We need a wafer handling robot for normal cleanroom air. Builders of inspection and process tools will fit it into their own machines, about 300 a year. It takes one 300 mm wafer (0.13 kg) at a time from a cassette with 10 mm pitch and sets it down at stations all around, so it has three motions: in and out, swing and lift. The wafer's centre must get at least 540 mm from the robot's axis, the lift needs at least 250 mm, and the swing must never have to unwind. With a wafer on, we want 900 deg/s of swing, 400 mm/s of lift and 0.75 m/s at the fastest point of the reach. It should put a wafer back within 0.05 mm. Some customers add 3.5 kg of tooling at the wrist, and can live with lower speeds then.

It hangs in the tool's deck: a 254 mm hole, with three 1/4-20 screws on a 263.5 mm circle. There's 480 mm of room below the deck's top face, and 170 mm above it with the lift down. With the arm folded, everything above the deck except paddle and wafer has to stay inside a 320 mm circle. Two people lower it in, so keep it under 32 kg. Customers' own paddles bolt on with six #2-56 screws on a 41.28 mm circle.

Our existing controller cabinet drives it: a 600 W supply, 48 V for the motors, and three cables with 25-pin D-sub ends. The robot also needs an M12 port for a prealigner and an inlet for 4 mm vacuum tube (635 mm Hg, 10 l/min). No dirty air may come up past the deck, even when the lift drops fast. If the power fails, the lift mustn't fall and the wafer mustn't come loose.

## Design

## What the wafer and the deck ask for

- **Grip.** At 1000 deg/s (17.5 rad/s), a wafer 0.2 m from the axis needs 0.13 × 17.5² × 0.2 = 8 N to stay put. Its own weight can't give that by friction. A vacuum pad of 58 × 22 mm inside its rim, at 0.080 N/mm² (the tool's 0.085, less 0.005 to open the check valve), presses with about 101 N. With friction of 0.2, that holds 20 N. At full reach, 0.602 m out, the same swing would need 24 N, so the controller must slow it there; by how much, with the force of speeding up included, has to be worked out before release.
- **Cassette.** A paddle of 2.5 mm with a 0.4 mm rim leaves (10 − 0.8 − 2.9)/2 = 3.2 mm above and below.
- **Tilting.** With 3.5 kg at the wrist and a wafer, the arm at full reach tilts its column with 19 N m. The payload gives 34.3 × 0.40 + 1.3 × 0.60 = 14.5 N m of this, and the arm's own weight the rest.
- **Lift.** Column, arm and full load come to about 20 kg, or 200 N.

## Folding inside 320 mm, reaching past 540 mm

| Choice | Taken | Rejected, sized at the brief's limits |
|---|---|---|
| Arm | three links, 102, 204 and 102 mm | Two equal links: to put the wrist 340 mm out at 80 degrees, each is 173 mm long. With a 30 mm end radius, the folded elbow reaches 203 mm from the axis; 160 are allowed. |
| Swing and reach | two ring motors without gears | A 50:1 reducer: 900 deg/s is 150 rpm, so its motor would turn at 7500 rpm. |
| Lift | ball screw, 10 mm lead | 5 mm lead: 4800 rpm at 400 mm/s, from a 3000 rpm servo. 20 mm lead: 136 N of thrust against 200 N of weight. |

Three links fold to 132 mm from the axis. Belts with 92:46, 46:46 and 26:52 teeth turn each joint against the one before, so the wrist runs straight, at 4 × 102 × sin(shoulder angle). At 80 degrees that is 402 mm, and the wafer's centre, 200 mm further on, is at 602 mm.

Both motors stay in the column. The upper one turns link 1; the lower one turns a shaft inside it, which carries the first belt's fixed pulley. Hold that pulley and the arm reaches; turn both and it swings. No wire enters the arm, so the swing is endless.

## Torque and thrust, axis by axis

- **Swing:** 3 N m rated, 6 N m peak. Folded, with a wafer, I estimate an inertia of 0.027 kg m², so 1000 deg/s takes 17.5 × 0.027/6 = 0.08 s.
- **Reach:** the same motor. Folded, 6 N m gives 6/0.408 = 14.7 N at the hand. With 3.6 kg there, that is at most 4 m/s², which is why tooling means lower speeds.
- **Lift:** 0.48 N m × 2π/0.010 × 0.9 = 270 N against 200 N, so it needs no counterbalance. 460 mm/s is 2760 rpm.
- **Motor bearings:** two angular contact bearings, 50 × 65 × 7, stand 17 mm apart: 19/0.017 = 1.1 kN each, a sixth of their static rating.
- **Elbow bearings:** 13.4 N m on a pair, 25 × 37 × 7, that acts 23 mm apart: 580 N each, a fifth of 3 kN.
- **Arm belts:** rated torque pulls the first with 3/0.0439 = 68 N, and the third with 3/0.0248 = 121 N in a plain swing. They carry about 180 N.
- **Lift guides:** two size 15 rails, with blocks 45 mm apart in height. Weight and arm together tip the carriage with 200 × 0.098 + 19 = 39 N m, or 0.9 kN shared by two blocks.

## Air that only goes down

The column passes the flange with a gap of 0.75 mm, up to 3.75 mm at the shallow groove down its side, and no rubbing seal. Sinking at 460 mm/s, it displaces 0.0214 m² × 0.46 m/s = 35 m³/h. A 60 mm fan rated at 65 m³/h blows out through slots in the base, so air should enter at that gap and not leave. But 65 m³/h is its free flow: what it moves against the slots and gaps has to be worked out from its curve, and must exceed 35.

## Vacuum and wires through moving joints

The inlet feeds a manifold with check valve, valve and switch. The tube then joins three leads in one flat rolling loop, which turns at 37 mm radius between a trough beside the column and a clamp under it. A fixed stem passes the vacuum into the inner shaft. At each joint of the arm an O-ring on a spool passes it on, and 3 mm hoses run inside the links. The valve is open without power, and the check valve keeps the vacuum in if the tool's pump stops too. It is sunk 16 mm into the manifold: in front of it, it would push the inlet's fitting out to 141 mm from the axis, and the deck's hole ends at 127.

## What each piece is made of, and how

At 300 a year I avoid dies and moulds. Nearly everything is cut from bar, plate or sheet.

| Pieces | Material | Process, and what it asks |
|---|---|---|
| Base, flange, column, hub ring | 6061-T6, black anodised | Turned, then milled; fits that face one way are cut in one set-up |
| Main frame, carriage | 6061-T6 | Milled; both rail seats are finished together |
| Links and covers | 6061-T6, black anodised | Milled, the links from inside first; 3.2 mm corners in the belt rooms |
| Motor housings | 6061-T6 | Turned; stator and bearing seats in one chucking |
| Arm's pulleys | 6061-T6 | Turned, teeth milled |
| Spindles, inner shaft, joint posts | stainless 303 | Turned; bearing journals ground |
| Rotor hubs | stainless 430 | Turned; it grows nearly as the bonded glass encoder ring does |
| Can | stainless 304, 0.8 mm | Laser cut, rolled; wrapped round the frame |
| Vacuum stem and spools | brass C360 | Turned and drilled |
| Loop clamps | acetal | Milled |
| Two boards | FR4 | Etched, soldered |

Each link has 18 mm of room over its joint floor and a 2.5 mm cover, with 9, 13 and 7 screws, that closes it to a box. Links 2 and 3 are 60 mm wide and 24.5 mm high with their covers; link 1 is 26.5 mm high and widens to the column's 165 mm.

The main bought parts are the motors, encoders, lift servo with brake, ball screw, rails, bearings, belts, fan, valves, switch and connectors. All encoders are absolute, so no axis has to move to find its home.

## Building it, and parking the lift for service

The lift drive goes on the base, then frame, carriage, manifold and loop, then the flange. The ball screw is lined up with the flange on: nut screws tightened at the top, bridge screws at the bottom. The column, with both motors built in, comes down from above. The arm follows link by link; pins time the pulleys. The can goes on last.

The ball screw runs back under load, and its only brake is in the servo, behind the belt. Before anyone slackens that belt, the column is raised 250 mm and pinned to the frame with a shoulder screw that is kept in the base. The can won't close over that screw.

## Check against the brief

| Target | Verdict |
|---|---|
| Wafer centre at 540 mm | Met: 602 mm |
| Lift 250 mm | Met: 286 mm |
| Endless swing | Met: the waist has no stop, and no wire or hose crosses it |
| 900 deg/s, 400 mm/s, 0.75 m/s with a wafer | Designed for 1000 deg/s, 460 mm/s and 0.85 m/s (folded; less further out); to be tested |
| Back within 0.05 mm | To be tested; one encoder count is 0.001 mm at the pad |
| 3.5 kg of tooling plus a wafer | Thrust and bearings carry it, at reduced speed; sag to be tested |
| Cassette of 10 mm pitch | 3.2 mm above and below the paddle, less its sag; to be tested |
| 254 mm hole | Met with the cables unplugged: the jack screws reach 126.4 mm from the axis, which leaves 0.6 mm |
| Deck and paddle screws, connectors, inlet | Met: three 1/4-20 on 263.5 mm, six #2-56 on 41.28 mm, three 25-pin D-subs, an M12 socket and a fitting for 4 mm tube; the flow of 10 l/min is to be tested |
| 480 mm below, 170 mm above | Met: 429 and 150 mm |
| 320 mm circle | Met: 288 mm, at the flange |
| 32 kg | About 27 kg estimated; to be weighed |
| Existing controller | Open: the buyer must say whether its pins, encoder inputs (BiSS-C) and brake signals match |
| 600 W | Met at rated current only: 48 × (2.5 + 2.5 + 4) = 432 W, plus about 27 W for the rest. All three at peak could ask for 864 W, so the controller must hold them together to 600 − 27 = 573 W, less what the screw's brake draws. Moves that use all three may then take longer. |
| No air up past the deck | To be tested |
| Power failure | Spring-applied brake, open valve, and a check valve at the inlet that keeps the vacuum in if the tool's pump stops too; to be tested, and so is how long it holds |

Weak spots, all still open:

- If the lift belt breaks, nothing holds the column. Before release the ball screw needs a spring-applied brake of its own that closes when the belt breaks; its room, its current and how far the column drops first have to be worked out. The model still lacks this brake.
- The links alone let the pad down by an estimated 0.9 mm with tooling at full reach, and 0.2 mm with a wafer. Bearings, column and paddle add to that; their share has to be worked out, and the whole measured against the 3.2 mm.
- At peak torque the third belt could see twice its 121 N, more than it carries, so with tooling the controller must limit the swing to 4 N m, in stops too: 4/0.0248 = 161 N.
- The cable loop sags to 31 mm radius against a rated 30, and passes close to the lift servo. It has to be watched over the full stroke at speed; if it bends tighter or rubs, it needs another cable or guide.
- Dust from the arm's belts is kept in only by gaps of about 0.5 mm. That this suits normal cleanroom air isn't shown: particles must be counted at the wafer, against a limit that the buyer has yet to name. Too many would call for seals or suction at the joints.
- The hoses in links 2 and 3 must be cut to within 0.5 mm to stay clear of the belts.

design.py (build123d, millimetres) builds the pieces and their assembly, and ends with product, the parts list, where each made piece names the folder of its shop programs. Its other words: bodies: what moves as one, the first standing still; joins: how the copies of a body hold; joints: a tree, each at 0 in the pose drawn; stops: copies that meet at the end of a range; couples: gears, screws, belts and cables; cables: drawn only; order: each copy with the way it comes from, and how far; show: about six seconds of the product at work; stands: false if it is held, hung or bolted down; mounted: what a wall, door or bench holds; carries: the load of its use; yearly: how many are made in a year; spec: the ratings, loads, sizes and flows of such a product; drives: what moves each axis; tools: tool points with their payload. Part 1 of 4:

FILE: design.py
"""Three-axis wafer handling robot: ball screw lift, two direct-drive ring motors, belt-coupled 1:2:1 arm, vacuum blade."""
import math
from collections import namedtuple
from functools import cache

from build123d import *


# ---------------------------------------------------------------- sizes
FIT = 0.04  # play of a pilot, off the shaft
WIDE_FIT = 0.2  # play of a motor's register and of the vacuum stem, which the inner shaft centres
PRESS, RING_PRESS = 0.02, 0.01  # a seat is so much under the dowel, or the bearing, that is pressed in
JOURNAL_PRESS = 0.005  # a ground journal is so much over the bearing that is pressed on
BOND = 0.06  # play of a bonded seat, off the shaft
NIP, DRAW = 0.4, 0.4  # a clamped bearing pair, which may be 0.24 narrow, stands so much proud of its seat; a shaft ends so much short of what is drawn onto it
PRELOAD = 0.01  # between back-to-back bearings the inner spacer is ground so much shorter than what parts the outer rings, as measured: about 180 N
LEAD = 0.5  # lead-in chamfer
EDGE = 0.3  # broken edge
GAP = 0.5  # running gap between links
CORNER = 3.2  # inside corner of a milled pocket

# Can, base and flange
CAN_D, CAN_T, CAN_Z, CAN_TOP, LAP, LAP_R, LAP_PLAY = 247, 0.8, 7, 429, 14, 1, 0.02
CAN_EDGE = 0.2  # brushing breaks the cut edges of the windows and the lap
CAN_H = CAN_TOP - CAN_Z - 0.4  # it stands on the base and stays clear of the flange
CAN_BORE_R = CAN_D / 2 - CAN_T
SEAM_X = CAN_BORE_R - CAN_T  # the flat behind the lap
SEAM_ZS = [31 + 32 * k for k in range(13)]
SPIGOT_D, BASE_T = 245.2, 13
FLANGE_D, FLANGE_T, FLANGE_SPIGOT, FLANGE_BORE = 288, 13, 5, 166.5
FRAME_TOP = CAN_TOP - FLANGE_SPIGOT
FRAME_ANGLE, PANEL_ANGLE, SOCKET_ANGLE = 12, 171, 190
MOUNT_PCD, MOUNT_ANGLE, LOCATOR_ANGLES, LOCATOR_D = 263.53, 40, (170, 216), 4  # three 1/4-20 UNC holes for the tool deck
MOUNT_GROOVE_RS, MOUNT_GROOVE_W, MOUNT_GROOVE_DEPTH = (127.5, 137.5), 8, 1.5  # each lies in a radial groove under the flange
DSUB_ZS, DSUB_SPAN, DSUB_WINDOW, JACK_H = (117, 99.5, 82), 47.04, (56, 13), 4.8  # D-sub, shell size B: waist, arm, lift
SOCKET_Z, SOCKET_WINDOW, INLET_Y, INLET_Z, INLET_WINDOW, WINDOW_R = 31, 24, -10.5, 30, 16, 2
FAN_AT, FAN_W, FAN_H, FAN_SPAN, FAN_BORE = (-15, -62), 60, 25, 50, 57  # it draws more air out through the base than the sinking column displaces, 35 m3/h
VENT_W, VENT_PITCH, VENTS = 6, 8, 7
SERRATED = (6.4, 10, 0.7)  # these washers bite through the anodising

# Frame and lift, x toward the frame
STROKE, TRIP, OVERTRAVEL = 286, 1, 13  # past each end of the working stroke a sensor trips, and then the bumpers touch; 6 more is left before metal meets
FRAME_H = FRAME_TOP - BASE_T
FRAME_FRONT, SEAT_X, CHANNEL_X, CHANNEL_W = 86, 88, 114, 44
FRAME_STEPS = [(SEAM_X, 12), (119, 27), (114, 43), (101.5, 68)]  # back face and half width
FRAME_BACK, FRAME_SIDE = FRAME_STEPS[-1]
FRAME_SCREWS = [(x, s * y) for x, y in ((96, 30), (95, 61)) for s in (1, -1)]
FRAME_DOWELS, FLANGE_DOWELS = [(108, 30), (108, -30)], [(108, 37), (108, -37)]
DOWEL_D, DOWEL_DEPTH, DOWEL_SLOT, DOWEL_SLOT_DEPTH = 4, 9, 1, 8.5  # of each pair, one dowel enters a reamed hole and the other a slot, so much longer than wide
RAIL_Y, RAIL_W, RAIL_H, RAIL_Z, RAIL_L, RAIL_SUNK = 50, 15, 12.5, 13.5, 410, 5.5
RAIL_ZS = [RAIL_Z + 25 + 60 * k for k in range(7)]
BLOCK_W, BLOCK_L, GUIDE_H, BLOCK_SPAN, BLOCK_ZS = 34, 40, 24, 26, (53, 98)  # short size 15 blocks
PILLAR_R, PILLAR_T, PILLAR_W, PILLAR_ANGLE, PILLAR_SPAN = 106, 10, 40, 115, 24
CLAMP_ZS, CLAMP_T, CLAMP_H, CLAMP_SPAN, CLAMP_GROOVE = (235, 170, 109), 8, 14, 30, (20, 3.6)  # the groove squeezes 4 mm cables
LOOP_ANGLE, TROUGH_X, TROUGH_W, TROUGH_DEPTH, TROUGH_BACK = 90, 118, 21, 10, 2  # the rolling loop hangs in a guide of its own, beside the pillar
CLIP_W, CLIP_T, CLIP_EAR = 7, 1, 3.5  # nylon P-clips
LEAD_CLIP, LEAD_CLIP_X, LEAD_CLIP_ZS = 2.5, 95, (100, 160, 220, 280, 340)  # on the frame's side, for the upper sensor's lead
FLOOR_CLIP, FLOOR_CLIP_R, FLOOR_CLIP_ANGLES = 5.5, 100, (113, 77, 60)  # on the base, for the two sensor leads and the earth lead
SCREW_X, SCREW_D, SCREW_LEAD, SCREW_END, LOCK_NUT, MOTOR_X = 98, 12, 10, 13, (14, 6.5), -4
BRIDGE_XS, BRIDGE_W, BRIDGE_SPAN, TUNNEL_W, TUNNEL_END, TUNNEL_Z, DECK_Z, BOSS_X, BOSS_Z = (-35, 113), 42, 34.5, 27, 34, 33, 41, 82, 51
BRIDGE_SCREWS = [(x, s * BRIDGE_SPAN / 2) for x in (24, 80) for s in (1, -1)]  # the bridge floats on them until the ball screw is lined up
PLATE_SIZE, PLATE_SPAN, PLATE_TRAVEL, SLOT_X = (70, 46, 6), 55, 4, MOTOR_X + 1  # the servo slides 3 in to free its belt, and 1 out
WASHER = (4.3, 9, 0.8)  # ISO 7089 M4
HATCH_XS, HATCH_W, HATCH_SUNK, WINDOW_W, WINDOW_END = (-8, 96), 46, 3.5, 24, 28  # the lift belt is changed from beneath
HATCH_SCREWS = [(x, s * 18) for x in (12, 90) for s in (1, -1)]
THRUST, STEADY = (8, 22, 7), (6, 19, 6)  # bearings 608 and 626
THRUST_Z, THRUST_LIP, STEADY_Z, STEADY_SEAT = BOSS_Z - 2 * THRUST[2], 19, FRAME_TOP + 0.5, (STEADY[1] - RING_PRESS, 7.5)
RETAINER_SIZE, RETAINER_SPAN = (30, 38, 3), (21, 28)
SERVO_W, SERVO_L, SERVO_PILOT, SERVO_PCD, SERVO_EAR = 40, 133, 30, 46, 5  # 40 mm servo flange
SERVO_Z, SERVO_LEAD_Z = DECK_Z + PLATE_SIZE[2], 110
LIFT_TEETH, LIFT_PULLEY_Z, LIFT_SET_Z, SHAFT_FLAT = 24, 20, 26, 3.5
CARRIAGE_X, CARRIAGE_BACK, CARRIAGE_W, CARRIAGE_Z, CARRIAGE_TOP = 24, SEAT_X - GUIDE_H, 148, 33, 119
CARRIAGE_T, CARRIAGE_WALL, SHELF_T, CARRIAGE_R, NOTCH_W = 11, 6, 10, 6.5, 52
SHOULDER_Y, SHOULDER_H = RAIL_Y + BLOCK_W / 2, 4  # the blocks of the master rail lie against this shoulder, which squares the column to the rails
PARK_LIFT, PARK_Y, PARK_Z, PARK_HOLE, PARK_STOWED = 250, -28.5, sum(BLOCK_ZS) / 2, 8.5, (60, -92)  # for service a screw pins the carriage to the frame at this lift
PARK_SCREW = (8, 60, 11)  # ISO 7379: shoulder, its length, and that of the M6 thread
BUMPER_D, BUMPER_H, LOW_BUMPERS, HIGH_BUMPERS = 12, 12, [(58.5, 9), (58.5, -9)], [(90, 15.5), (90, -15.5)]
NOTCH_TOP = DECK_Z + BUMPER_H + OVERTRAVEL
BRACKET_Z, BRACKET_TOP, BRACKET_W, BRACKET_FOOT, BRACKET_END, BRACKET_R = 87, FRAME_TOP - BUMPER_H - OVERTRAVEL - STROKE, 40, (10, 64), 113, 3
BRACKET_SCREWS = [(s * 26, z) for z in (93, 104) for s in (1, -1)]
NUT_D, NUT_L, NUT_FLANGE, NUT_FLATS, NUT_FLANGE_T, NUT_PCD = 24, 26, 40, 26, 8, 32
NUT_BORE = NUT_D + 0.6  # the nut floats in its bracket until it is lined up with the steady bearing
FLAG_Z, FLAG_X, FLAG_SPAN, FLAG_SIZE = 80, 46, 10, (38, 20, 1)
SENSOR_X, SENSOR_SPAN, SENSOR_EAR = 93, 19, 3
SENSOR_ZS = (FLAG_Z - FLAG_SIZE[1] / 2 - TRIP, FLAG_Z + FLAG_SIZE[1] / 2 + STROKE + TRIP)
FRAME_EARTH_Z, LUG_T, LUG_L, LUG_BARREL = 42, 0.8, 12, 4

# Column and hub ring
COLUMN_D, COLUMN_TOP, HUB_TOP = 165, 462, 490
FLUTE_W, FLUTE_X = 24, COLUMN_D / 2 - 3  # the shallow groove down the side that faces the ball screw
COLUMN_BORE, COLUMN_SEAT, COLUMN_SEAT_L, COLUMN_FIT = 150, 151, 16, 0.12
FOOT_LIP, FOOT_H, FOOT_FLOOR, FOOT_RECESS, FOOT_BORE = 3, 18, 8, 130, 68
COLUMN_Z = CARRIAGE_TOP + FOOT_LIP
COLUMN_SCREW_Z, COLUMN_SCREW_ANGLES = CARRIAGE_TOP + 11.5, (70, 190, 310)
FOOT_SCREWS = [(x, s * y) for x, y in ((34, 48), (44, 18)) for s in (1, -1)]
FOOT_DOWELS = [(43, 34), (43, -34)]
LOOP_D, LANES, SWERVE = 4, (-7.5, -2.5, 2.5, 7.5), 5  # three leads and the tube lie side by side; at the foot the leads step aside for the tube's fitting
LOOP_POST_X, LOOP_POST_T, LOOP_POST_H, LOOP_POST_RELIEF, LOOP_POST_SPAN, LOOP_NOTCH = 44, 14, 40, 4, 12, (26, 17)  # the post stands so far out that the loop's free leg, which bows inward, clears the servo
LOOP_XS = (LOOP_POST_X - LOOP_D / 2, TROUGH_X - LOOP_D / 2)  # the loop's moving and hanging leg
LOOM_CLIP, LOOM_CLIP_R, LOOM_CLIP_ANGLE = 9, 50, 150  # on the foot's floor, it keeps the three leads off the servo
ENCODER_ANGLE, ENCODER_R, LEAD_R, LEAD_WINDOW, FOOT_CORNER = 235, 70, 44, (13, 66), 4.2
ENCODER_BOARD, ENCODER_HOLES, STANDOFF_H, BOARD_T = (36, 90), [(x, s * y) for x, y in ((-14, 41), (0, 12)) for s in (1, -1)], 6, 1.6
HUB_PCD, HUB_SUNK, HUB_SPIGOT, HUB_RECESS, HUB_HOLE, MAZE_D, MAZE_H = 157, 4, 5, 140, 57, 140, 1.5

# Ring motor module, z from the housing's lower face
HOUSING_D, HOUSING_H, REGISTER_H, TIE_PCD, TIE_L = 136, 80, 2.5, 126, 190
ARM_MOTOR_Z = 401
WAIST_MOTOR_Z = ARM_MOTOR_Z - HOUSING_H
STATOR_D, STATOR_BORE, STATOR_Z, STATOR_H, STATOR_SHOULDER = 115, 76, 20, 26, 110
STATOR_FIT, JACK_PCD = 0.06, 100  # the play is filled with heat paste; three M4 jacking screws let the stator in over the magnets
CLEAT_ANGLES, CLEAT_RS, CLEAT_SCREW_R, CLEAT_W, CLEAT_T, CLEAT_HEEL = (60, 180, 300), (54.5, 67.5), 61.5, 10, 5, 2
ROTOR_D, ROTOR_BORE, ROTOR_Z, ROTOR_H = 75, 60, 23, 20
MAIN, MAIN_Z, SPACER_H, MAIN_INNER, MAIN_OUTER = (50, 65, 7), 53, 10, 55, 61  # bearing 71810 and its shoulders
MAIN_TOP = MAIN_Z + 2 * MAIN[2] + SPACER_H
WEB_RECESS, WEB_Z = (74, 108), 64
RING_D, RING_T, RING_PCD = 84, 3, 75
SPINDLE_END, SPINDLE_TOP, SPINDLE_BORE, SPINDLE_PCD, SPINDLE_SEAT = 40, 92, 28, 42, 8
HUB_WEB, HUB_SHOULDER, HUB_WELLS = 6, 66, ((57, 19), 51)
GLASS_D, GLASS_BORE, GLASS_Z, GLASS_T, GLASS_SEAT = 100, 70, 11, 2, (75, 3)  # the stator passes over the seat
NOTCH_H, HEAD_NOTCH, LEAD_NOTCH, HEAD_H = 19, 30, 12, 14
HEAD_SCREWS = [(62.5, 8), (62.5, -8)]
SHAFT_END, SHAFT_TAIL, SHAFT_FOOT, SHAFT_FOOT_T, SHAFT_PILOT, SHAFT_D, SHAFT_BORE = 366, 20, 54, 5, 4, 27, 5.5
SHAFT_BEARING = (25, 32, 4)  # bearing 6705 steadies the inner shaft in the upper spindle
LID_T, LID_FLOOR, LID_RECESS = 12, 6.5, 105
STEM_D, STEM_FLANGE, STEM_FLANGE_T, STEM_SPAN = 10, 24, 4, 17

# Arm; z of a joint's parts counts from the floor inside the lower link
LINK, LINK_W, COVER_T = 102, 60, 2.5
LINK_ROOM, FLOOR, FIRST_FLOOR, SEAT = 18, 4, 6, 1
RAISED, POST_WELL, NIPPLE_WAY = 2.5, 29, (8, 39)  # the floor is so much thicker than that, but for the post's well, the hose's way and the screws' seats
ROOM_RS, IDLER_ROOM = ((47, 24.5), (25, 24.5), (27, 27)), 30  # the room for each belt, at the root and at the tip
COLLAR_ROOM, COLLAR_ROOM_Z = 54, 12.5  # over the belt it widens for the pulley's collar
BAY_RS, RIB_W, RIB_ANGLES, BAY_CORNER = (54, 75), 8, (60, 120, 180, 240, 300), 6.5  # link 1 has a ring wall round its pulley, ribs to its rim and solid flanks
STOREY = LINK_ROOM + COVER_T + GAP
LINK_ZS = [HUB_TOP + GAP, HUB_TOP + GAP + FIRST_FLOOR + STOREY, HUB_TOP + GAP + FIRST_FLOOR + FLOOR + 2 * STOREY]
LINK_FLOORS, LINK_LENGTHS, LINK_ROOTS = (FIRST_FLOOR, FLOOR, FLOOR), (LINK, 2 * LINK, LINK), (COLUMN_D / 2, LINK_W / 2, LINK_W / 2)
SCOOP_X, SCOOP_Y, SCOOP_RIM, SCOOP_DEPTH, SCOOP_R, JIG_HOLE = 84, 13, 2, 4.5, 2.2, (85, 2.5)  # the two pockets under link 1
BOSS_R, BOSS_INSET, ROOT_HOLE = 2.5, 3.5, 30
POST_PCD, POST_DOWELS, POST_DOWEL_D, POST_GRIP = 19, [(5.2, 0), (-5.2, 0)], 2.5, 1.5
POST_TURNS = (0, 0, -20)  # the wrist's post is turned, so that its nipple points along the lane between the belt's two sides
THIN, THIN_ZS, THIN_INNER, THIN_OUTER = (25, 37, 7), (3.5, 12.5), 28, 34  # two bearings 71805, back to back, and their shoulders
THIN_TOP = THIN_ZS[1] + THIN[2]
POST_TOP, POST_SPIGOT, POST_SPIGOT_H, POST_TOP_PCD = THIN_TOP - DRAW, 8, 3, 15
BELT_PITCH, BELT_W, BELT_T, BELT_Z, CORD = 3, 9, 1.25, 4.3, 0.38  # 3GT
GROOVE_D, GROOVE_SUNK, TIP_R, TEETH_H = 1.75, 0.28, 0.3, 10  # the 3GT groove, 1.15 deep, for a tooth of radius 0.85
TEETH = ((92, 46), (46, 46), (26, 52))  # fixed and turning pulley of each link
PULLEY_Z, PULLEY_RIMS, PULLEY_SUNK, PULLEY_HOLES = 4, (91, 47, 30), 2.7, (14, 50)
COLLAR_D, COLLAR_PCD, COLLAR_GAP = 51, 44, 1
LONG_PIN, SHORT_PIN = (POST_DOWEL_D, 8), (POST_DOWEL_D, 6)  # dowels that clock the arm's parts; beside a pilot, or a post's round dowel, stands a diamond pin
DIAMOND_W, DIAMOND_LAND, DIAMOND_PLAY = 1.8, 0.8, 0.01  # its head is ground to g6, for a slip fit
IDLER, IDLER_Z, IDLER_BOSS, IDLER_THROW, IDLER_HEAD, IDLER_FLATS = (12, 21, 5), 3.8, 14, 3, (14, 1.5), 12  # two bearings 6801
IDLER_H, IDLER_CLEAR = 2 * IDLER[2], 0.3  # they run so far above their boss
IDLER_AT = ((66, 28), (102, 3), (45, 10.5))  # from here each takes up 1.9 or more of belt, and gives 1.6
HOSE_D, HOSE_GROOVE_L, HOSE_GROOVE_W = 3, 88, 2.8  # a groove in the floor of link 2 pinches its hose
HOSE_GROOVE_AT, HOSE_GROOVE_ANGLE = (76, -13), -3.5  # it slants, so that the hose comes down clear of the belt's teeth
O_RING, SEAL_D, SEAL_TIP, SEAL_GROOVE, SEAL_DEPTH, AIR_D = (4.2, 1), 6, 5.8, (4.4, 1.4), 10, 2.7
SEAL_Z = 16.5
SPOOL_HEAD, SPOOL_HEAD_T, SPOOL_D, SPOOL_SPAN, SPOOL_ANGLE = 18, 3.5, 7, 12, -15
SPOOL_HOLE, SPOOL_BORE, SPOOL_SUNK = 3.1, 5.5, 1.6  # wide, so that a spool centres itself in its post
NIPPLE_D, NIPPLE_WALL, NIPPLE_L, NIPPLE_IN, NIPPLE_Z, NIPPLE_ANGLE = 2, 0.35, 21, 4.5, 1.9, 210
NIPPLE_OFFSET = 0.6  # a post's cross hole lies so far off centre, away from the diamond pin's seat
BARB_D, BARB_L, HOSE_ON = 2.5, 1.2, 5  # the hose is pushed over the barb, up to a shoulder
LONG_NIPPLE_L = 47  # it bridges the centre pulley: the hose of link 1 begins 3 outside the teeth
CLAMP_RING_T = 2.8

# Hand
WRIST_Z, WRIST_H, BLADE_PCD = LINK_ZS[2] + FLOOR + STOREY, 6, 41.28  # six #2-56 UNC screws hold the blade
BLADE_T, BLADE_L, BLADE_NECK, BLADE_TIP_W, BLADE_TIP_R = 2.5, 235, (45, 48.5), 32.5, 3
PAD_X, PAD_SIZE, PAD_H, PAD_RIM, PORT_X, PORT_D = 200, (64, 28), 0.4, 3, 217, 3
STRIP_W, STRIP_T, AIRWAY_W, AIRWAY_DEPTH = 10, 0.5, 4, 1.5
CAP_D, CAP_T = 58, 3
WRIST_RECESS, WRIST_SUNK = (32, 2.5), 3
LEVEL_ANGLE, LEVEL_SPREAD, LEVEL_L, KEY_HOLE = 60, 10, 4, 3  # three pairs of a pulling and a pushing screw tilt the hub by up to 0.5 degree

# Connectors and vacuum, x toward the panel
SHEET_T, SHEET_R = 1.5, 1.5
PANEL_X, PANEL_T, PANEL_WALL, PANEL_W, PANEL_ZS, PANEL_INLET = 117.3, 8, 1.5, 60, (14, 48, 128), 11  # PANEL_X is the floor of its pocket
PANEL_FRONT, PANEL_POCKET_W, PANEL_POCKET_Z, PANEL_R = PANEL_X + PANEL_WALL, 54.5, 54, 5.2
PANEL_SCREWS, PANEL_SUNK = [(s * 14, z) for z in (19, 41) for s in (1, -1)], 4.5
DSUB_SHELL, DSUB_WALL, DSUB_CUTOUT, DSUB_BACK, JACK_THREAD = (38.96, 8.36, 2.6), 0.4, (42.5, 11.4, 3.35), 7, 4.75  # IEC 60807-3, shell size B: inside of the plug, rear-mount cut-out
MANIFOLD_XS, MANIFOLD_W, MANIFOLD_TOP, GALLERY_X, GALLERY_Z, SWITCH_Y, VALVE_PORT_Y = (68, PANEL_FRONT - PANEL_T), 40, 46, 78, 21, 8, -4.5
MANIFOLD_SCREWS, VALVE_SCREWS, MANIFOLD_EARTH = [(92, 14), (90, -3)], [(GALLERY_X, -16), (GALLERY_X, 1)], (91, -13)
CHECK_D, CHECK_L = 10, 16  # the check valve is sunk in the manifold, so that the inlet's fitting stays inside the deck's hole
SOCKET_X, SOCKET_W, SOCKET_TOP, SOCKET_FOOT, SOCKET_HOLE = 104, 22, 43, 120, 12.2  # M12 circular socket
SOCKET_SCREWS = [(115.5, 6), (115.5, -6)]
INTERFACE_BOARD, INTERFACE_Z = (86, 98), 101
PLUG_SIZES = {"VH": (3.96, 3.9, 8.5, 13), "XH": (2.5, 4.9, 5.8, 10), "PH": (2, 3.9, 4.5, 8)}  # JST: pitch, ends, width, height with plug
INTERFACE_PLUGS = {  # reference: series, ways, x, y, turn; valve (J8), brake (J12) and fan (J15) each have a series of their own, so their leads can't be swapped
    "J4": ("VH", 4, 36, 34, 90), "J5": ("VH", 4, 36, 15, 90), "J6": ("XH", 11, 36, -13, 90), "J7": ("XH", 8, -36, 0, 90),
    "J8": ("XH", 2, -36, -31, 90), "J9": ("XH", 3, -36, -19, 90), "J10": ("XH", 7, -14, -42, 0), "J11": ("VH", 4, 36, -38, 90),
    "J12": ("VH", 2, 1.5, -42, 0), "J13": ("XH", 3, 12, -42, 0), "J14": ("XH", 3, 23.5, -42, 0), "J15": ("PH", 2, -36, -42, 90)}
ENCODER_PLUGS = {
    "J1": ("XH", 11, -8, 0, 90), "J2": ("XH", 7, -8, 26.5, 90), "J3": ("XH", 7, -8, -26.5, 90),
    "J4": ("VH", 4, 10, 28.5, 90), "J5": ("VH", 4, 10, -9.5, 90), "J6": ("VH", 4, 10, 9.5, 90), "J7": ("VH", 4, 10, -28.5, 90)}

# Threads: pitch, tap drill, clearance hole, counterbore. 2.18 is #2-56 UNC, 2.84 is #4-40 UNC, 6.35 is 1/4-20 UNC.
NO_2, NO_4, QUARTER = 2.18, 2.84, 6.35
THREADS = {NO_2: (0.454, 1.75, 2.5, 4.2), 2.5: (0.45, 2.05, 2.9, 5), NO_4: (0.635, 2.25, 3.2, 5.5), 3: (0.5, 2.5, 3.4, 6),
           4: (0.7, 3.3, 4.5, 8), 5: (0.8, 4.2, 5.5, 9.5), 6: (1, 5, 6.6, 11), QUARTER: (1.27, 5.1, 6.8, 11)}
SUNK_HEAD, DRILL_POINT = 2.24, 140
UP, DOWN, OUT, IN, LEFT, RIGHT = (0, 0, 1), (0, 0, -1), (1, 0, 0), (-1, 0, 0), (0, 1, 0), (0, -1, 0)
ON_FLOOR = (Align.CENTER, Align.CENTER, Align.MIN)

# ---------------------------------------------------------------- features
Holes = namedtuple("Holes", "at way d depth through thread tap_depth ream bore sunk mouth")
HOLES, SECTIONS = [], []  # the hole table and the turned section of the piece that is built


def polar(r, angle):
    return r * math.cos(math.radians(angle)), r * math.sin(math.radians(angle))


def ring_of(pcd, count, start=0):
    return [polar(pcd / 2, start + 360 * k / count) for k in range(count)]


def grid(span_x, span_y, x=0, y=0):
    return [(x + a * span_x / 2, y + b * span_y / 2) for a in (1, -1) for b in (1, -1)]


def turned_by(angle, points):
    return [tuple(Vector(*p).rotate(Axis.Z, angle))[:2] for p in points]


def level(z, points):
    return [(x, y, z) for x, y in points]


def facing(points, way):
    """A place at each point, with its -z along the way in which a drill or screw goes."""
    return [Plane(origin=p, z_dir=-Vector(way)).location for p in points]


def chamfered(corners):
    """An outline from corners (diameter, z) or (diameter, z, chamfer), as (radius, z)."""
    points, outline = [Vector(c[0] / 2, c[1]) for c in corners], []
    for k, corner in enumerate(corners):
        near = (points[k - 1], points[(k + 1) % len(points)]) if len(corner) > 2 else ()
        outline += [points[k] + (p - points[k]).normalized() * corner[2] for p in near] or [points[k]]
    return [(p.X, p.Y) for p in outline]


def half_section(outline):
    with BuildSketch(Plane.XZ) as section:
        with BuildLine():
            Polyline(outline, close=True)
        make_face()
    return section.sketch


def turned(*corners):
    """Revolves a half section about z."""
    SECTIONS.append(chamfered(corners))
    revolve(half_section(SECTIONS[-1]), Axis.Z)


def drilled(at, way, d, depth, through=True, thread=0, tap_depth=0, ream=False, bore=0, sunk=0, mouth=0):
    HOLES.append(Holes(list(at), tuple(way), d, depth, through, thread, tap_depth, ream, bore, sunk, mouth))
    top = (thread or d) / 2
    rim = bore / 2 or top
    wall = [(mouth / 2, 0), (rim, rim - mouth / 2)] if mouth else [(rim, 0)]
    wall += [(rim, -sunk), (top, -sunk)] if bore else []
    wall += [(top, -tap_depth), (d / 2, -tap_depth), (d / 2, -depth)] if thread and not through else [(top, -depth)]
    point = 0 if through else d / 2 / math.tan(math.radians(DRILL_POINT / 2))
    drill = Solid.revolve(half_section([(0, 0), *wall, (0, -depth - point)]).face(), 360, Axis.Z)
    with Locations(*facing(at, way)):
        add(drill, mode=Mode.SUBTRACT)


def tapped(at, way, m, depth, through=False, broken=False):
    pitch, core = THREADS[m][:2]
    drilled(at, way, core, depth if through else depth + 2 * pitch, through, thread=m, tap_depth=depth, mouth=round(m + 2 * EDGE, 2) if broken else 0)


def clearance(at, way, m, depth):
    drilled(at, way, THREADS[m][2], depth)


def counterbored(at, way, m, depth, sunk, broken=False):
    hole, bore = THREADS[m][2:]
    drilled(at, way, hole, depth, bore=bore, sunk=sunk, mouth=round(bore + 2 * EDGE, 2) if broken else 0)


def countersunk(at, way, m, depth, deeper=0):
    drilled(at, way, THREADS[m][2], depth, mouth=SUNK_HEAD * m + 2 * deeper)


def reamed(at, way, d, depth, through=False):
    drilled(at, way, d, depth, through, ream=True, mouth=round(d + 2 * EDGE, 1))


def slab(xs, ys, zs, mode=Mode.ADD):
    with Locations((sum(xs) / 2, sum(ys) / 2, sum(zs) / 2)):
        Box(*(abs(b - a) for a, b in (xs, ys, zs)), mode=mode)


def across(width):
    return -width / 2, width / 2


def tip_d(teeth):
    return teeth * BELT_PITCH / math.pi - 2 * CORD


@cache
def between_teeth(teeth):
    with BuildSketch() as wheel:
        Circle(tip_d(teeth) / 2)
        with PolarLocations(tip_d(teeth) / 2 - GROOVE_SUNK, teeth):
            Circle(GROOVE_D / 2, mode=Mode.SUBTRACT)
        fillet(wheel.vertices(), TIP_R)
    with BuildSketch() as waste:
        Circle(tip_d(teeth))
        add(wheel.sketch, mode=Mode.SUBTRACT)
    return waste.sketch


def cut_teeth(teeth, z, turn=0):
    """Cuts a blank down to its teeth; one groove lies at the angle turn."""
    extrude(Pos(0, 0, z) * Rot(0, 0, turn) * between_teeth(teeth), TEETH_H, dir=UP, mode=Mode.SUBTRACT)


def seal_groove(d, z):
    """The corners of an O-ring groove in a stem, upward."""
    root, width = SEAL_GROOVE
    return (d, z - width / 2), (root, z - width / 2), (root, z + width / 2), (d, z + width / 2)


# ---------------------------------------------------------------- fixed body
PILLAR_ENDS = [(PILLAR_R + PILLAR_T / 2, y) for y in across(PILLAR_SPAN)]
PILLAR_SCREWS = [p for s in (1, -1) for p in turned_by(s * PILLAR_ANGLE, PILLAR_ENDS)]
RAIL_SCREWS = [(y, z) for y in (RAIL_Y, -RAIL_Y) for z in RAIL_ZS]
SENSOR_SCREWS = [(SENSOR_X, z + dz) for z in SENSOR_ZS for dz in across(SENSOR_SPAN)]
SERVO_SCREWS, PLATE_SCREWS = ring_of(SERVO_PCD, 2, 45), grid(PLATE_SPAN, BRIDGE_SPAN, SLOT_X)
RETAINER_SCREWS = grid(*RETAINER_SPAN, SCREW_X)
NUT_SCREWS = [polar(NUT_PCD / 2, a) for a in (60, 120, 240, 300)]
BLOCK_SCREWS = [(y + dy, z) for y in (RAIL_Y, -RAIL_Y) for z in BLOCK_ZS for dy in across(BLOCK_SPAN)]
FAN_SCREWS, JACK_SCREWS = grid(FAN_SPAN, FAN_SPAN, *FAN_AT), [(y, z) for z in DSUB_ZS for y in across(DSUB_SPAN)]
BASE_SUNK, BRIDGE_SUNK, FLANGE_SUNK = 7, 8, 8
TROUGH_FRONT, TROUGH_H = TROUGH_X - TROUGH_DEPTH, CLAMP_ZS[0] + CLAMP_H / 2 - BASE_T
TROUGH_SCREWS = [((TROUGH_FRONT + TROUGH_X + TROUGH_BACK) / 2, y) for y in across(CLAMP_SPAN)]


def clip_reach(d):
    """From the middle of a P-clip's loop to its screw."""
    return d / 2 + CLIP_T + CLIP_EAR


def slot(x0, x1, width):
    with BuildSketch() as oblong:
        with Locations(((x0 + x1) / 2, 0)):
            SlotCenterToCenter(x1 - x0, width)
    return oblong.sketch


def dowel_slot(pair, d):
    """It lies along the line of the two dowels, so that their distance needn't match."""
    return Pos(pair[1]) * Rot(0, 0, 90) * slot(*across(DOWEL_SLOT), d + FIT)


def hole_and_slot(z, pair, way, d, depth, through=False):
    """Takes a pair of dowels that are pressed into the mating piece."""
    reamed(level(z, pair[:1]), way, d, depth, through)
    extrude(Pos(0, 0, z) * dowel_slot(pair, d), min(depth, DOWEL_SLOT_DEPTH), dir=way, mode=Mode.SUBTRACT)
    chamfer([edge for edge in edges(Select.LAST) if abs(edge.center().Z - z) < 0.01], EDGE)


def belt_way(width, far_end):
    """Room for the lift belt, wider where it is worked over a pulley."""
    with BuildSketch() as way:
        add(slot(MOTOR_X, SCREW_X, width))
        for x, d in ((MOTOR_X, TUNNEL_END), (SCREW_X, far_end)):
            with Locations((x, 0)):
                Circle(d / 2)
    return way.sketch


def vent_lines():
    """The ends of each slot under the fan; no finger passes them."""
    ys = [VENT_PITCH * (k - (VENTS - 1) / 2) for k in range(VENTS)]
    return [[(FAN_AT[0] + s * round(math.sqrt((FAN_BORE - VENT_W) ** 2 / 4 - y ** 2)), FAN_AT[1] + y) for s in (-1, 1)] for y in ys]


def make_base_plate():
    with BuildPart() as part:
        turned((0, 0), (CAN_D, 0, LEAD), (CAN_D, CAN_Z), (SPIGOT_D, CAN_Z), (SPIGOT_D, BASE_T, LEAD), (0, BASE_T))
        slab((SEAM_X, CAN_D), across(CAN_D), (CAN_Z, BASE_T), Mode.SUBTRACT)
        counterbored(level(0, FRAME_SCREWS), UP, 6, BASE_T, BASE_SUNK)
        counterbored(level(0, PILLAR_SCREWS), UP, 5, BASE_T, BASE_SUNK)
        counterbored(level(0, turned_by(PANEL_ANGLE - FRAME_ANGLE, MANIFOLD_SCREWS)), UP, 4, BASE_T, BASE_SUNK)
        counterbored(level(0, turned_by(LOOP_ANGLE, TROUGH_SCREWS)), UP, 4, BASE_T, BASE_SUNK)
        hole_and_slot(BASE_T, FRAME_DOWELS, DOWN, DOWEL_D, DOWEL_DEPTH)
        tapped(level(BASE_T, [polar(FLOOR_CLIP_R - clip_reach(FLOOR_CLIP), a) for a in FLOOR_CLIP_ANGLES]), DOWN, 3, 7.5)
        tapped(level(BASE_T, [PARK_STOWED]), DOWN, 6, BASE_T, through=True)
        tapped(level(BASE_T, turned_by(SOCKET_ANGLE - FRAME_ANGLE, SOCKET_SCREWS)), DOWN, 3, 7.5)
        extrude(slot(*HATCH_XS, HATCH_W), HATCH_SUNK, mode=Mode.SUBTRACT)
        extrude(belt_way(WINDOW_W, WINDOW_END), BASE_T, mode=Mode.SUBTRACT)
        counterbored(level(HATCH_SUNK, BRIDGE_SCREWS), UP, 4, BASE_T - HATCH_SUNK, BRIDGE_SUNK - HATCH_SUNK)
        tapped(level(HATCH_SUNK, HATCH_SCREWS), UP, 3, 6)
        with BuildSketch() as vents:
            for (x0, y), (x1, _) in vent_lines():
                add(Pos(0, y) * slot(x0, x1, VENT_W))
        extrude(vents.sketch, BASE_T, mode=Mode.SUBTRACT)
        tapped(level(BASE_T, FAN_SCREWS), DOWN, 4, BASE_T, through=True)
    return part.part


def make_belt_hatch():
    with BuildPart() as part:
        with BuildSketch():
            add(slot(*HATCH_XS, HATCH_W - 2 * GAP))
            with Locations(HATCH_SCREWS):
                Circle(THREADS[3][2] / 2, mode=Mode.SUBTRACT)
        extrude(amount=SHEET_T)
    return part.part


def mount_grooves():
    with BuildSketch() as grooves:
        with PolarLocations(0, 3, MOUNT_ANGLE - FRAME_ANGLE):
            add(slot(*MOUNT_GROOVE_RS, MOUNT_GROOVE_W))
    return grooves.sketch


def make_top_flange():
    low, top = -FLANGE_SPIGOT, FLANGE_T
    with BuildPart() as part:
        turned((FLANGE_BORE, low, LEAD), (SPIGOT_D, low, LEAD), (SPIGOT_D, 0), (FLANGE_D, 0, LEAD), (FLANGE_D, top, LEAD), (FLANGE_BORE, top, LEAD))
        slab((SEAM_X, CAN_D), across(CAN_D), (low, 0), Mode.SUBTRACT)
        extrude(mount_grooves(), MOUNT_GROOVE_DEPTH, mode=Mode.SUBTRACT)
        tapped(level(top, ring_of(MOUNT_PCD, 3, MOUNT_ANGLE - FRAME_ANGLE)), DOWN, QUARTER, top, through=True, broken=True)
        reamed(level(0, [polar(MOUNT_PCD / 2, a - FRAME_ANGLE) for a in LOCATOR_ANGLES]), UP, LOCATOR_D, 8)
        counterbored(level(top, FRAME_SCREWS), DOWN, 6, top - low, FLANGE_SUNK, broken=True)
        counterbored(level(top, PILLAR_SCREWS), DOWN, 5, top - low, FLANGE_SUNK, broken=True)
        hole_and_slot(low, FLANGE_DOWELS, UP, DOWEL_D, DOWEL_DEPTH)
        tapped(level(low, HIGH_BUMPERS), UP, 4, 7.5)
        with Locations((SCREW_X, 0, low)):  # seat of the bearing that steadies the ball screw
            Cylinder(STEADY_SEAT[0] / 2, STEADY_SEAT[1], align=ON_FLOOR, mode=Mode.SUBTRACT)
            Cone(STEADY_SEAT[0] / 2 + EDGE, STEADY_SEAT[0] / 2, EDGE, align=ON_FLOOR, mode=Mode.SUBTRACT)
    return part.part


def can_windows():
    """Each window of the can: direction from the seam, height, width and tallness."""
    panel = PANEL_ANGLE - FRAME_ANGLE
    inlet = panel + math.degrees(math.asin(2 * INLET_Y / CAN_D))
    return [*[(panel, z, *DSUB_WINDOW) for z in DSUB_ZS], (inlet, INLET_Z, INLET_WINDOW, INLET_WINDOW), (SOCKET_ANGLE - FRAME_ANGLE, SOCKET_Z, SOCKET_WINDOW, SOCKET_WINDOW)]


KINK_Y = math.sqrt((CAN_BORE_R - LAP_R) ** 2 - (SEAM_X - LAP_R) ** 2)  # where the inner end of the lap leaves the round


def make_can():
    kink, half = math.degrees(math.atan2(KINK_Y, SEAM_X - LAP_R)), PANEL_ANGLE - FRAME_ANGLE
    with BuildPart() as part:
        with BuildSketch():
            with BuildLine():
                for t in (0, CAN_T):
                    Line((SEAM_X + t, 0), (SEAM_X + t, KINK_Y))
                    CenterArc((SEAM_X - LAP_R, KINK_Y), LAP_R + t, 0, kink)
                    CenterArc((0, 0), CAN_BORE_R + t, kink, half - kink)
                Line((SEAM_X, 0), (SEAM_X + CAN_T, 0))
                Line(polar(CAN_BORE_R, half), polar(CAN_D / 2, half))
            make_face()
        extrude(amount=CAN_H)
        with BuildSketch():  # the outer end of the lap lies on the inner one
            with BuildLine():
                for t in (0, CAN_T):
                    TangentArc(polar(CAN_BORE_R + t, half), (CAN_BORE_R + LAP_PLAY + t, 0), tangent=polar(1, half + 90))
                    Line((CAN_BORE_R + LAP_PLAY + t, 0), (CAN_BORE_R + LAP_PLAY + t, LAP))
                Line((CAN_BORE_R + LAP_PLAY, LAP), (CAN_D / 2 + LAP_PLAY, LAP))
                Line(polar(CAN_BORE_R, half), polar(CAN_D / 2, half))
            make_face()
        extrude(amount=CAN_H)
        chamfer(part.edges().filter_by(Axis.Z).sort_by_distance((CAN_D / 2, LAP, CAN_H / 2))[0], CAN_EDGE)
        for angle, z, width, height in can_windows():
            with BuildSketch(Plane.YZ.rotated((0, 0, angle)).offset(CAN_D / 2 - 10)):
                with Locations((0, z - CAN_Z)):
                    Circle(width / 2) if width == height else RectangleRounded(width, height, WINDOW_R)
            extrude(amount=12, mode=Mode.SUBTRACT)
            cut = [face for face in part.faces(Select.LAST) if face.bounding_box().size.Z < CAN_H / 2]
            chamfer([edge for face in cut for edge in face.edges() if all(math.hypot(v.X, v.Y) > CAN_BORE_R + CAN_T / 2 for v in edge.vertices())], CAN_EDGE)
        with Locations(*facing([(CAN_BORE_R, LAP / 2, z - CAN_Z) for z in SEAM_ZS], IN)):
            Cylinder(THREADS[3][2] / 2, 4 * CAN_T, mode=Mode.SUBTRACT)
    return part.part


def make_main_frame():
    with BuildPart() as part:
        with BuildSketch():
            for back, half in FRAME_STEPS:
                with Locations((FRAME_FRONT, 0)):
                    Rectangle(back - FRAME_FRONT, 2 * half, align=(Align.MIN, Align.CENTER))
            with Locations((SEAT_X, 0)):  # rail seats between two shoulders
                Rectangle(SEAT_X, 2 * RAIL_Y + RAIL_W, align=(Align.MAX, Align.CENTER), mode=Mode.SUBTRACT)
            with Locations((CHANNEL_X, 0)):  # way of the ball nut
                Rectangle(CHANNEL_X, CHANNEL_W, align=(Align.MAX, Align.CENTER), mode=Mode.SUBTRACT)
        extrude(amount=FRAME_H)
        counterbored([(FRAME_BACK, y, z - BASE_T) for y, z in RAIL_SCREWS], IN, 5, FRAME_BACK - SEAT_X, RAIL_SUNK)
        tapped([(SEAM_X, LAP / 2, z - BASE_T) for z in SEAM_ZS], IN, 3, SEAM_X - CHANNEL_X, through=True)
        tapped([(x, FRAME_SIDE, z - BASE_T) for x, z in SENSOR_SCREWS], RIGHT, 3, 6)
        tapped([(SENSOR_X, FRAME_SIDE, FRAME_EARTH_Z - BASE_T)], RIGHT, 4, 8.5)
        tapped([(LEAD_CLIP_X, FRAME_SIDE, z - BASE_T) for z in LEAD_CLIP_ZS], RIGHT, 3, 7)
        drilled([(SEAT_X, PARK_Y, PARK_Z + PARK_LIFT - BASE_T)], OUT, PARK_HOLE, FRAME_STEPS[1][0] - SEAT_X)
        for z, way, dowels in ((0, UP, FRAME_DOWELS), (FRAME_H, DOWN, FLANGE_DOWELS)):
            tapped(level(z, FRAME_SCREWS), way, 6, 12)
            reamed(level(z, dowels), way, DOWEL_D - PRESS, DOWEL_DEPTH)
    return part.part


def make_pillar():
    with BuildPart() as part:
        slab((0, PILLAR_T), across(PILLAR_W), (0, FRAME_H))
        for z, way in ((0, UP), (FRAME_H, DOWN)):
            tapped([(PILLAR_T / 2, y, z) for y in across(PILLAR_SPAN)], way, 5, 12)
        tapped([(0, y, z - BASE_T) for z in CLAMP_ZS for y in across(CLAMP_SPAN)], OUT, 4, PILLAR_T, through=True)
    return part.part


def make_loop_clamp():
    with BuildPart() as part:
        Box(CLAMP_H, PILLAR_W, CLAMP_T, align=ON_FLOOR)
        Box(CLAMP_H, *CLAMP_GROOVE, align=ON_FLOOR, mode=Mode.SUBTRACT)
        clearance([(0, y, 0) for y in across(CLAMP_SPAN)], UP, 4, CLAMP_T)
    return part.part


def make_loop_guide():  # a trough, in which the hanging leg of the loop lies down as the column sinks
    with BuildPart() as part:
        slab((TROUGH_FRONT, TROUGH_X + TROUGH_BACK), across(PILLAR_W), (0, TROUGH_H))
        slab((TROUGH_FRONT, TROUGH_X), across(TROUGH_W), (0, TROUGH_H), Mode.SUBTRACT)
        tapped(level(0, TROUGH_SCREWS), UP, 4, 12)
        tapped([(TROUGH_FRONT, y, TROUGH_H - CLAMP_H / 2) for y in across(CLAMP_SPAN)], OUT, 4, TROUGH_DEPTH + TROUGH_BACK, through=True)
    return part.part


TONGUE = (TROUGH_W - 2 * GAP, TROUGH_DEPTH - CLAMP_GROOVE[1])


def make_guide_clamp():  # its tongue presses the loop to the floor of the trough
    with BuildPart() as part:
        Box(CLAMP_H, PILLAR_W, CLAMP_T, align=ON_FLOOR)
        slab(across(CLAMP_H), across(TONGUE[0]), (-TONGUE[1], 0))
        clearance([(0, y, 0) for y in across(CLAMP_SPAN)], UP, 4, CLAMP_T)
    return part.part


def make_loop_post():  # above its clamp it stands back for the tube's fitting
    with BuildPart() as part:
        slab((0, LOOP_POST_T), across(PILLAR_W), (0, LOOP_POST_H))
        slab((0, LOOP_POST_RELIEF), across(PILLAR_W), (CLAMP_H, LOOP_POST_H), Mode.SUBTRACT)
        tapped([((LOOP_POST_RELIEF + LOOP_POST_T) / 2, y, LOOP_POST_H) for y in across(LOOP_POST_SPAN)], DOWN, 4, 9.5)
        tapped([(0, y, CLAMP_H / 2) for y in across(CLAMP_SPAN)], OUT, 4, LOOP_POST_T, through=True)
    return part.part


def servo_way():
    return slot(SLOT_X - PLATE_TRAVEL / 2, SLOT_X + PLATE_TRAVEL / 2, TUNNEL_W - 1)


def make_drive_bridge():
    tunnel, deck, boss, seat = (z - BASE_T for z in (TUNNEL_Z, DECK_Z, BOSS_Z - NIP, THRUST_Z))
    with BuildPart() as part:
        slab(BRIDGE_XS, across(BRIDGE_W), (0, deck))
        slab((BOSS_X, BRIDGE_XS[1]), across(BRIDGE_W), (deck, boss))
        extrude(belt_way(TUNNEL_W, TUNNEL_W), tunnel, mode=Mode.SUBTRACT)  # the belt runs under the deck
        extrude(servo_way(), deck, mode=Mode.SUBTRACT)
        for d, floor in ((THRUST_LIP, tunnel), (THRUST[1], seat)):
            with Locations((SCREW_X, 0, floor)):
                Cylinder(d / 2, boss - floor, align=ON_FLOOR, mode=Mode.SUBTRACT)
        with Locations((SCREW_X, 0, boss - EDGE)):
            Cone(THRUST[1] / 2, THRUST[1] / 2 + EDGE, EDGE, align=ON_FLOOR, mode=Mode.SUBTRACT)
        drilled([(BRIDGE_XS[1], 0, LIFT_SET_Z - BASE_T)], IN, 5, BRIDGE_XS[1] - SCREW_X - TUNNEL_W / 2 + 0.5)  # key hole for the set screw
        tapped(level(0, BRIDGE_SCREWS), UP, 4, 9)
        tapped(level(deck, PLATE_SCREWS), DOWN, 4, 7)
        tapped(level(deck, LOW_BUMPERS), DOWN, 4, deck - tunnel, through=True)
        tapped(level(boss, RETAINER_SCREWS), DOWN, 3, 8)
    return part.part


def make_servo_plate():  # slid along its slots, it tensions the lift belt
    length, width, thickness = PLATE_SIZE
    with BuildPart() as part:
        with BuildSketch():
            RectangleRounded(length, width, 3)
            Circle(SERVO_PILOT / 2, mode=Mode.SUBTRACT)
            with GridLocations(PLATE_SPAN, BRIDGE_SPAN, 2, 2):
                SlotCenterToCenter(PLATE_TRAVEL, THREADS[4][2], mode=Mode.SUBTRACT)
        extrude(amount=thickness)
        with Locations((0, 0, thickness - EDGE)):
            Cone(SERVO_PILOT / 2, SERVO_PILOT / 2 + EDGE, EDGE, align=ON_FLOOR, mode=Mode.SUBTRACT)
        tapped(level(thickness, SERVO_SCREWS), DOWN, 4, thickness, through=True)
    return part.part


def make_bearing_retainer():
    with BuildPart() as part:
        with BuildSketch():
            RectangleRounded(*RETAINER_SIZE[:2], 3)
            Circle(THRUST_LIP / 2, mode=Mode.SUBTRACT)
            with GridLocations(*RETAINER_SPAN, 2, 2):
                Circle(THREADS[3][2] / 2, mode=Mode.SUBTRACT)
        extrude(amount=RETAINER_SIZE[2])
    return part.part


def make_vacuum_manifold():
    top, inlet, gallery = (z - BASE_T for z in (MANIFOLD_TOP, INLET_Z, GALLERY_Z))
    core = THREADS[5][1]
    with BuildPart() as part:
        slab(MANIFOLD_XS, across(MANIFOLD_W), (0, top))
        with Locations(*facing([(MANIFOLD_XS[1], INLET_Y, inlet)], IN)):  # recess of the check valve
            Cylinder(CHECK_D / 2 + GAP, 2 * CHECK_L, mode=Mode.SUBTRACT)
        drilled([(MANIFOLD_XS[1] - CHECK_L, INLET_Y, inlet)], IN, core, MANIFOLD_XS[1] - CHECK_L - GALLERY_X + 2, False, thread=5, tap_depth=6)
        drilled([(GALLERY_X, -MANIFOLD_W / 2, gallery)], LEFT, core, MANIFOLD_W / 2 + SWITCH_Y + 3, False, thread=5, tap_depth=6)
        drilled([(MANIFOLD_XS[0], SWITCH_Y, gallery)], OUT, core, GALLERY_X - MANIFOLD_XS[0] - 0.5, False, thread=5, tap_depth=6)
        drilled([(GALLERY_X, INLET_Y, top)], DOWN, 2.5, top - inlet, False)  # supply port of the valve
        drilled([(GALLERY_X, VALVE_PORT_Y, top)], DOWN, 2.5, top - gallery, False)  # its work port
        tapped(level(top, VALVE_SCREWS), DOWN, 2.5, 7)
        tapped([(MANIFOLD_XS[1], y, z - BASE_T) for y, z in PANEL_SCREWS], IN, 4, 10)
        tapped(level(top, [MANIFOLD_EARTH]), DOWN, 4, 8.5)
        tapped(level(0, MANIFOLD_SCREWS), UP, 4, 12)
    return part.part

def d_shape(width, height, radius):
    """Its width is taken over the rounded corners."""
    with BuildSketch() as shape:
        Trapezoid(width + 2 * radius * (math.tan(math.radians(50)) - 1), height, 80, rotation=180)
        fillet(shape.vertices(), radius)
    return shape.sketch


def panel_outline():
    """As wide as the manifold below, to pass the prealigner's socket."""
    foot, shoulder, top = PANEL_ZS
    with BuildSketch() as outline:
        for width, low in ((MANIFOLD_W, foot), (PANEL_W, shoulder)):
            with Locations((0, top)):
                Rectangle(width, top - low, align=(Align.CENTER, Align.MAX))
        fillet([v for v in outline.vertices() if abs(v.Y - shoulder) < 0.01 and abs(v.X) < PANEL_W / 2 - 1], PANEL_R)
    return outline.sketch


def make_connector_panel():  # a channel, whose two ribs take the force of plugging in
    floor = PANEL_T - PANEL_WALL
    with BuildPart() as part:
        extrude(Plane.YZ * panel_outline(), PANEL_T, dir=OUT)
        with BuildSketch(Plane.YZ):
            with Locations((0, PANEL_POCKET_Z)):
                RectangleRounded(PANEL_POCKET_W, PANEL_ZS[2], PANEL_R, align=(Align.CENTER, Align.MIN))
        extrude(amount=floor, mode=Mode.SUBTRACT)
        with BuildSketch(Plane.YZ):
            with Locations([(0, z) for z in DSUB_ZS]):
                add(d_shape(*DSUB_CUTOUT))
        extrude(amount=PANEL_T, mode=Mode.SUBTRACT)
        clearance([(floor, y, z) for y, z in JACK_SCREWS], OUT, NO_4, PANEL_WALL)
        drilled([(0, INLET_Y, INLET_Z)], OUT, PANEL_INLET, PANEL_T)
        counterbored([(PANEL_T, y, z) for y, z in PANEL_SCREWS], IN, 4, PANEL_T, PANEL_SUNK)
    return part.part


def make_socket_bracket():
    foot, height = SOCKET_FOOT - SOCKET_X, SOCKET_TOP - BASE_T
    with BuildPart() as part:
        with BuildSketch(Plane.XZ) as section:
            with BuildLine():
                Polyline((foot, 0), (0, 0), (0, height), (SHEET_T, height), (SHEET_T, SHEET_T), (foot, SHEET_T), close=True)
            make_face()
            for corner, radius in (((0, 0, 0), SHEET_R + SHEET_T), ((SHEET_T, SHEET_T, 0), SHEET_R)):
                fillet(section.vertices().sort_by_distance(corner)[0], radius)
        extrude(amount=SOCKET_W / 2, both=True)
        with BuildSketch(Plane.YZ):
            with Locations((0, SOCKET_Z - BASE_T)):
                Circle(SOCKET_HOLE / 2)
        extrude(amount=SHEET_T, mode=Mode.SUBTRACT)
        with Locations([(x - SOCKET_X, y) for x, y in SOCKET_SCREWS]):
            Cylinder(THREADS[3][2] / 2, SHEET_T, align=ON_FLOOR, mode=Mode.SUBTRACT)
    return part.part


INTERFACE_HOLES = [(y, z - INTERFACE_Z) for y, z in JACK_SCREWS]
BOARD_HOLE, BOARD_R, MOTOR_PIN_HOLE = 3.2, 2, 1.7


def bare_board(size, holes, plugs):
    with BuildPart() as part:
        with BuildSketch():
            RectangleRounded(*size, BOARD_R)
            with Locations(holes):
                Circle(BOARD_HOLE / 2, mode=Mode.SUBTRACT)
            for series, ways, x, y, turn in plugs.values():
                if series == "VH":
                    with Locations(Pos(x, y) * Rot(0, 0, turn)), GridLocations(PLUG_SIZES[series][0], 0, ways, 1):
                        Circle(MOTOR_PIN_HOLE / 2, mode=Mode.SUBTRACT)
        extrude(amount=BOARD_T)
    return part.part


def make_interface_board():
    return bare_board(INTERFACE_BOARD, INTERFACE_HOLES, INTERFACE_PLUGS)


def make_encoder_board():
    return bare_board(ENCODER_BOARD, ENCODER_HOLES, ENCODER_PLUGS)


# ---------------------------------------------------------------- carriage and column
def make_carriage():
    height, plate = CARRIAGE_TOP - CARRIAGE_Z, CARRIAGE_BACK - CARRIAGE_T
    with BuildPart() as part:
        slab((CARRIAGE_X, CARRIAGE_BACK), across(CARRIAGE_W), (0, height))
        slab((CARRIAGE_BACK, CARRIAGE_BACK + SHOULDER_H), (SHOULDER_Y, CARRIAGE_W / 2), (0, height))
        for width, top, to in ((CARRIAGE_W - 2 * CARRIAGE_WALL, height - SHELF_T, plate), (NOTCH_W, NOTCH_TOP - CARRIAGE_Z, CARRIAGE_BACK)):
            with BuildSketch(Plane.YZ):  # the pocket under the shelf, and the notch over the drive bridge
                RectangleRounded(width, 2 * top, CARRIAGE_R)
            extrude(amount=to, mode=Mode.SUBTRACT)
        clearance([(CARRIAGE_BACK, y, z - CARRIAGE_Z) for y, z in BLOCK_SCREWS], IN, 4, CARRIAGE_T)
        clearance([(CARRIAGE_BACK, y, z - CARRIAGE_Z) for y, z in BRACKET_SCREWS], IN, 5, CARRIAGE_T)
        tapped([(CARRIAGE_BACK, PARK_Y, PARK_Z - CARRIAGE_Z)], IN, 6, CARRIAGE_T, through=True)
        tapped(level(height, FOOT_SCREWS), DOWN, 5, SHELF_T, through=True)
        reamed(level(height, FOOT_DOWELS), DOWN, DOWEL_D - PRESS, SHELF_T, through=True)
        tapped([(FLAG_X, CARRIAGE_W / 2, FLAG_Z + dz - CARRIAGE_Z) for dz in across(FLAG_SPAN)], RIGHT, 3, CARRIAGE_WALL, through=True)
    return part.part


def make_nut_bracket():
    back, height = CARRIAGE_BACK - SCREW_X, BRACKET_TOP - BRACKET_Z
    with BuildPart() as part:
        with BuildSketch() as plan:
            with Locations((back, 0)):
                Rectangle(BRACKET_END - CARRIAGE_BACK, BRACKET_W, align=(Align.MIN, Align.CENTER))
                Rectangle(*BRACKET_FOOT, align=(Align.MIN, Align.CENTER))
            fillet(plan.vertices().group_by(Axis.X)[-1], BRACKET_R)
            Circle(NUT_BORE / 2, mode=Mode.SUBTRACT)
        extrude(amount=height)
        Cone(NUT_BORE / 2 + EDGE, NUT_BORE / 2, EDGE, align=ON_FLOOR, mode=Mode.SUBTRACT)
        tapped(level(0, NUT_SCREWS), UP, 4, 9.5)
        tapped([(back, y, z - BRACKET_Z) for y, z in BRACKET_SCREWS], OUT, 5, BRACKET_FOOT[0], through=True)
    return part.part


def make_limit_flag():
    length, width, thickness = FLAG_SIZE
    with BuildPart() as part:
        with BuildSketch():
            with Locations((length / 2 - 5, 0)):
                RectangleRounded(length, width, 1)
            with GridLocations(0, FLAG_SPAN, 1, 2):
                Circle(THREADS[3][2] / 2, mode=Mode.SUBTRACT)
        extrude(amount=thickness)
    return part.part


LOOP_POST_SCREWS = turned_by(LOOP_ANGLE, [(LOOP_POST_X + (LOOP_POST_RELIEF + LOOP_POST_T) / 2, y) for y in across(LOOP_POST_SPAN)])
BULKHEAD = turned_by(LOOP_ANGLE, [(LOOP_XS[0], LANES[3])])  # in line with the tube's place in the clamp
ENCODER_SCREWS = turned_by(ENCODER_ANGLE, [(ENCODER_R + x, y) for x, y in ENCODER_HOLES])
HUB_SCREWS = ring_of(HUB_PCD, 8, 22.5)
COLUMN_SUNK = 0.3  # the heads lie under the tube's skin


def foot_windows():
    """The loop's leads come up through a notch in the bore; leads and plugs go down to the encoder board through the long window."""
    with BuildSketch() as windows:
        with Locations(Rot(0, 0, LOOP_ANGLE) * Pos(LOOP_POST_X + LOOP_D / 2, LANES[1] - SWERVE)):
            RectangleRounded(*LOOP_NOTCH, FOOT_CORNER, align=(Align.MAX, Align.CENTER))
        with PolarLocations(LEAD_R, 1, ENCODER_ANGLE):
            RectangleRounded(*LEAD_WINDOW, FOOT_CORNER)
    return windows.sketch


def make_column_foot():
    spigot = COLUMN_SEAT - COLUMN_FIT
    with BuildPart() as part:
        turned((FOOT_BORE, 0, LEAD), (COLUMN_D, 0, LEAD), (COLUMN_D, FOOT_LIP), (spigot, FOOT_LIP), (spigot, FOOT_H, LEAD), (FOOT_RECESS, FOOT_H, LEAD),
               (FOOT_RECESS, FOOT_FLOOR), (FOOT_BORE, FOOT_FLOOR, LEAD))
        clearance(level(0, FOOT_SCREWS), UP, 5, FOOT_FLOOR)
        hole_and_slot(0, FOOT_DOWELS, UP, DOWEL_D, FOOT_FLOOR, through=True)
        extrude(foot_windows(), FOOT_H, mode=Mode.SUBTRACT)
        clearance(level(0, LOOP_POST_SCREWS), UP, 4, FOOT_FLOOR)
        tapped(level(0, BULKHEAD), UP, 5, FOOT_FLOOR, through=True)
        tapped(level(0, [polar(LOOM_CLIP_R + clip_reach(LOOM_CLIP), LOOM_CLIP_ANGLE)]), UP, 3, FOOT_FLOOR, through=True)
        tapped(level(0, ENCODER_SCREWS), UP, 3, 7.5)
        for angle in COLUMN_SCREW_ANGLES:
            tapped([(*polar(spigot / 2, angle), COLUMN_SCREW_Z - CARRIAGE_TOP)], (*polar(-1, angle), 0), 4, (spigot - FOOT_RECESS) / 2 + 0.5, through=True)
    return part.part


def make_column_tube():
    height = COLUMN_TOP - COLUMN_Z
    with BuildPart() as part:
        turned((COLUMN_SEAT, 0, LEAD), (COLUMN_D, 0, EDGE), (COLUMN_D, height, EDGE), (COLUMN_SEAT, height, LEAD), (COLUMN_SEAT, height - COLUMN_SEAT_L),
               (COLUMN_BORE, height - COLUMN_SEAT_L), (COLUMN_BORE, COLUMN_SEAT_L), (COLUMN_SEAT, COLUMN_SEAT_L))
        slab((FLUTE_X, COLUMN_D), across(FLUTE_W), (0, height), Mode.SUBTRACT)
        tapped(level(height, HUB_SCREWS), DOWN, 3, 7)
        for angle in COLUMN_SCREW_ANGLES:
            countersunk([(*polar(COLUMN_D / 2, angle), COLUMN_SCREW_Z - COLUMN_Z)], (*polar(-1, angle), 0), 4, (COLUMN_D - COLUMN_BORE) / 2, COLUMN_SUNK)
    return part.part


TIE_RODS, RING_SCREWS, CLEAT_SCREWS = ring_of(TIE_PCD, 4, 45), ring_of(RING_PCD, 4), [polar(CLEAT_SCREW_R, a) for a in CLEAT_ANGLES]
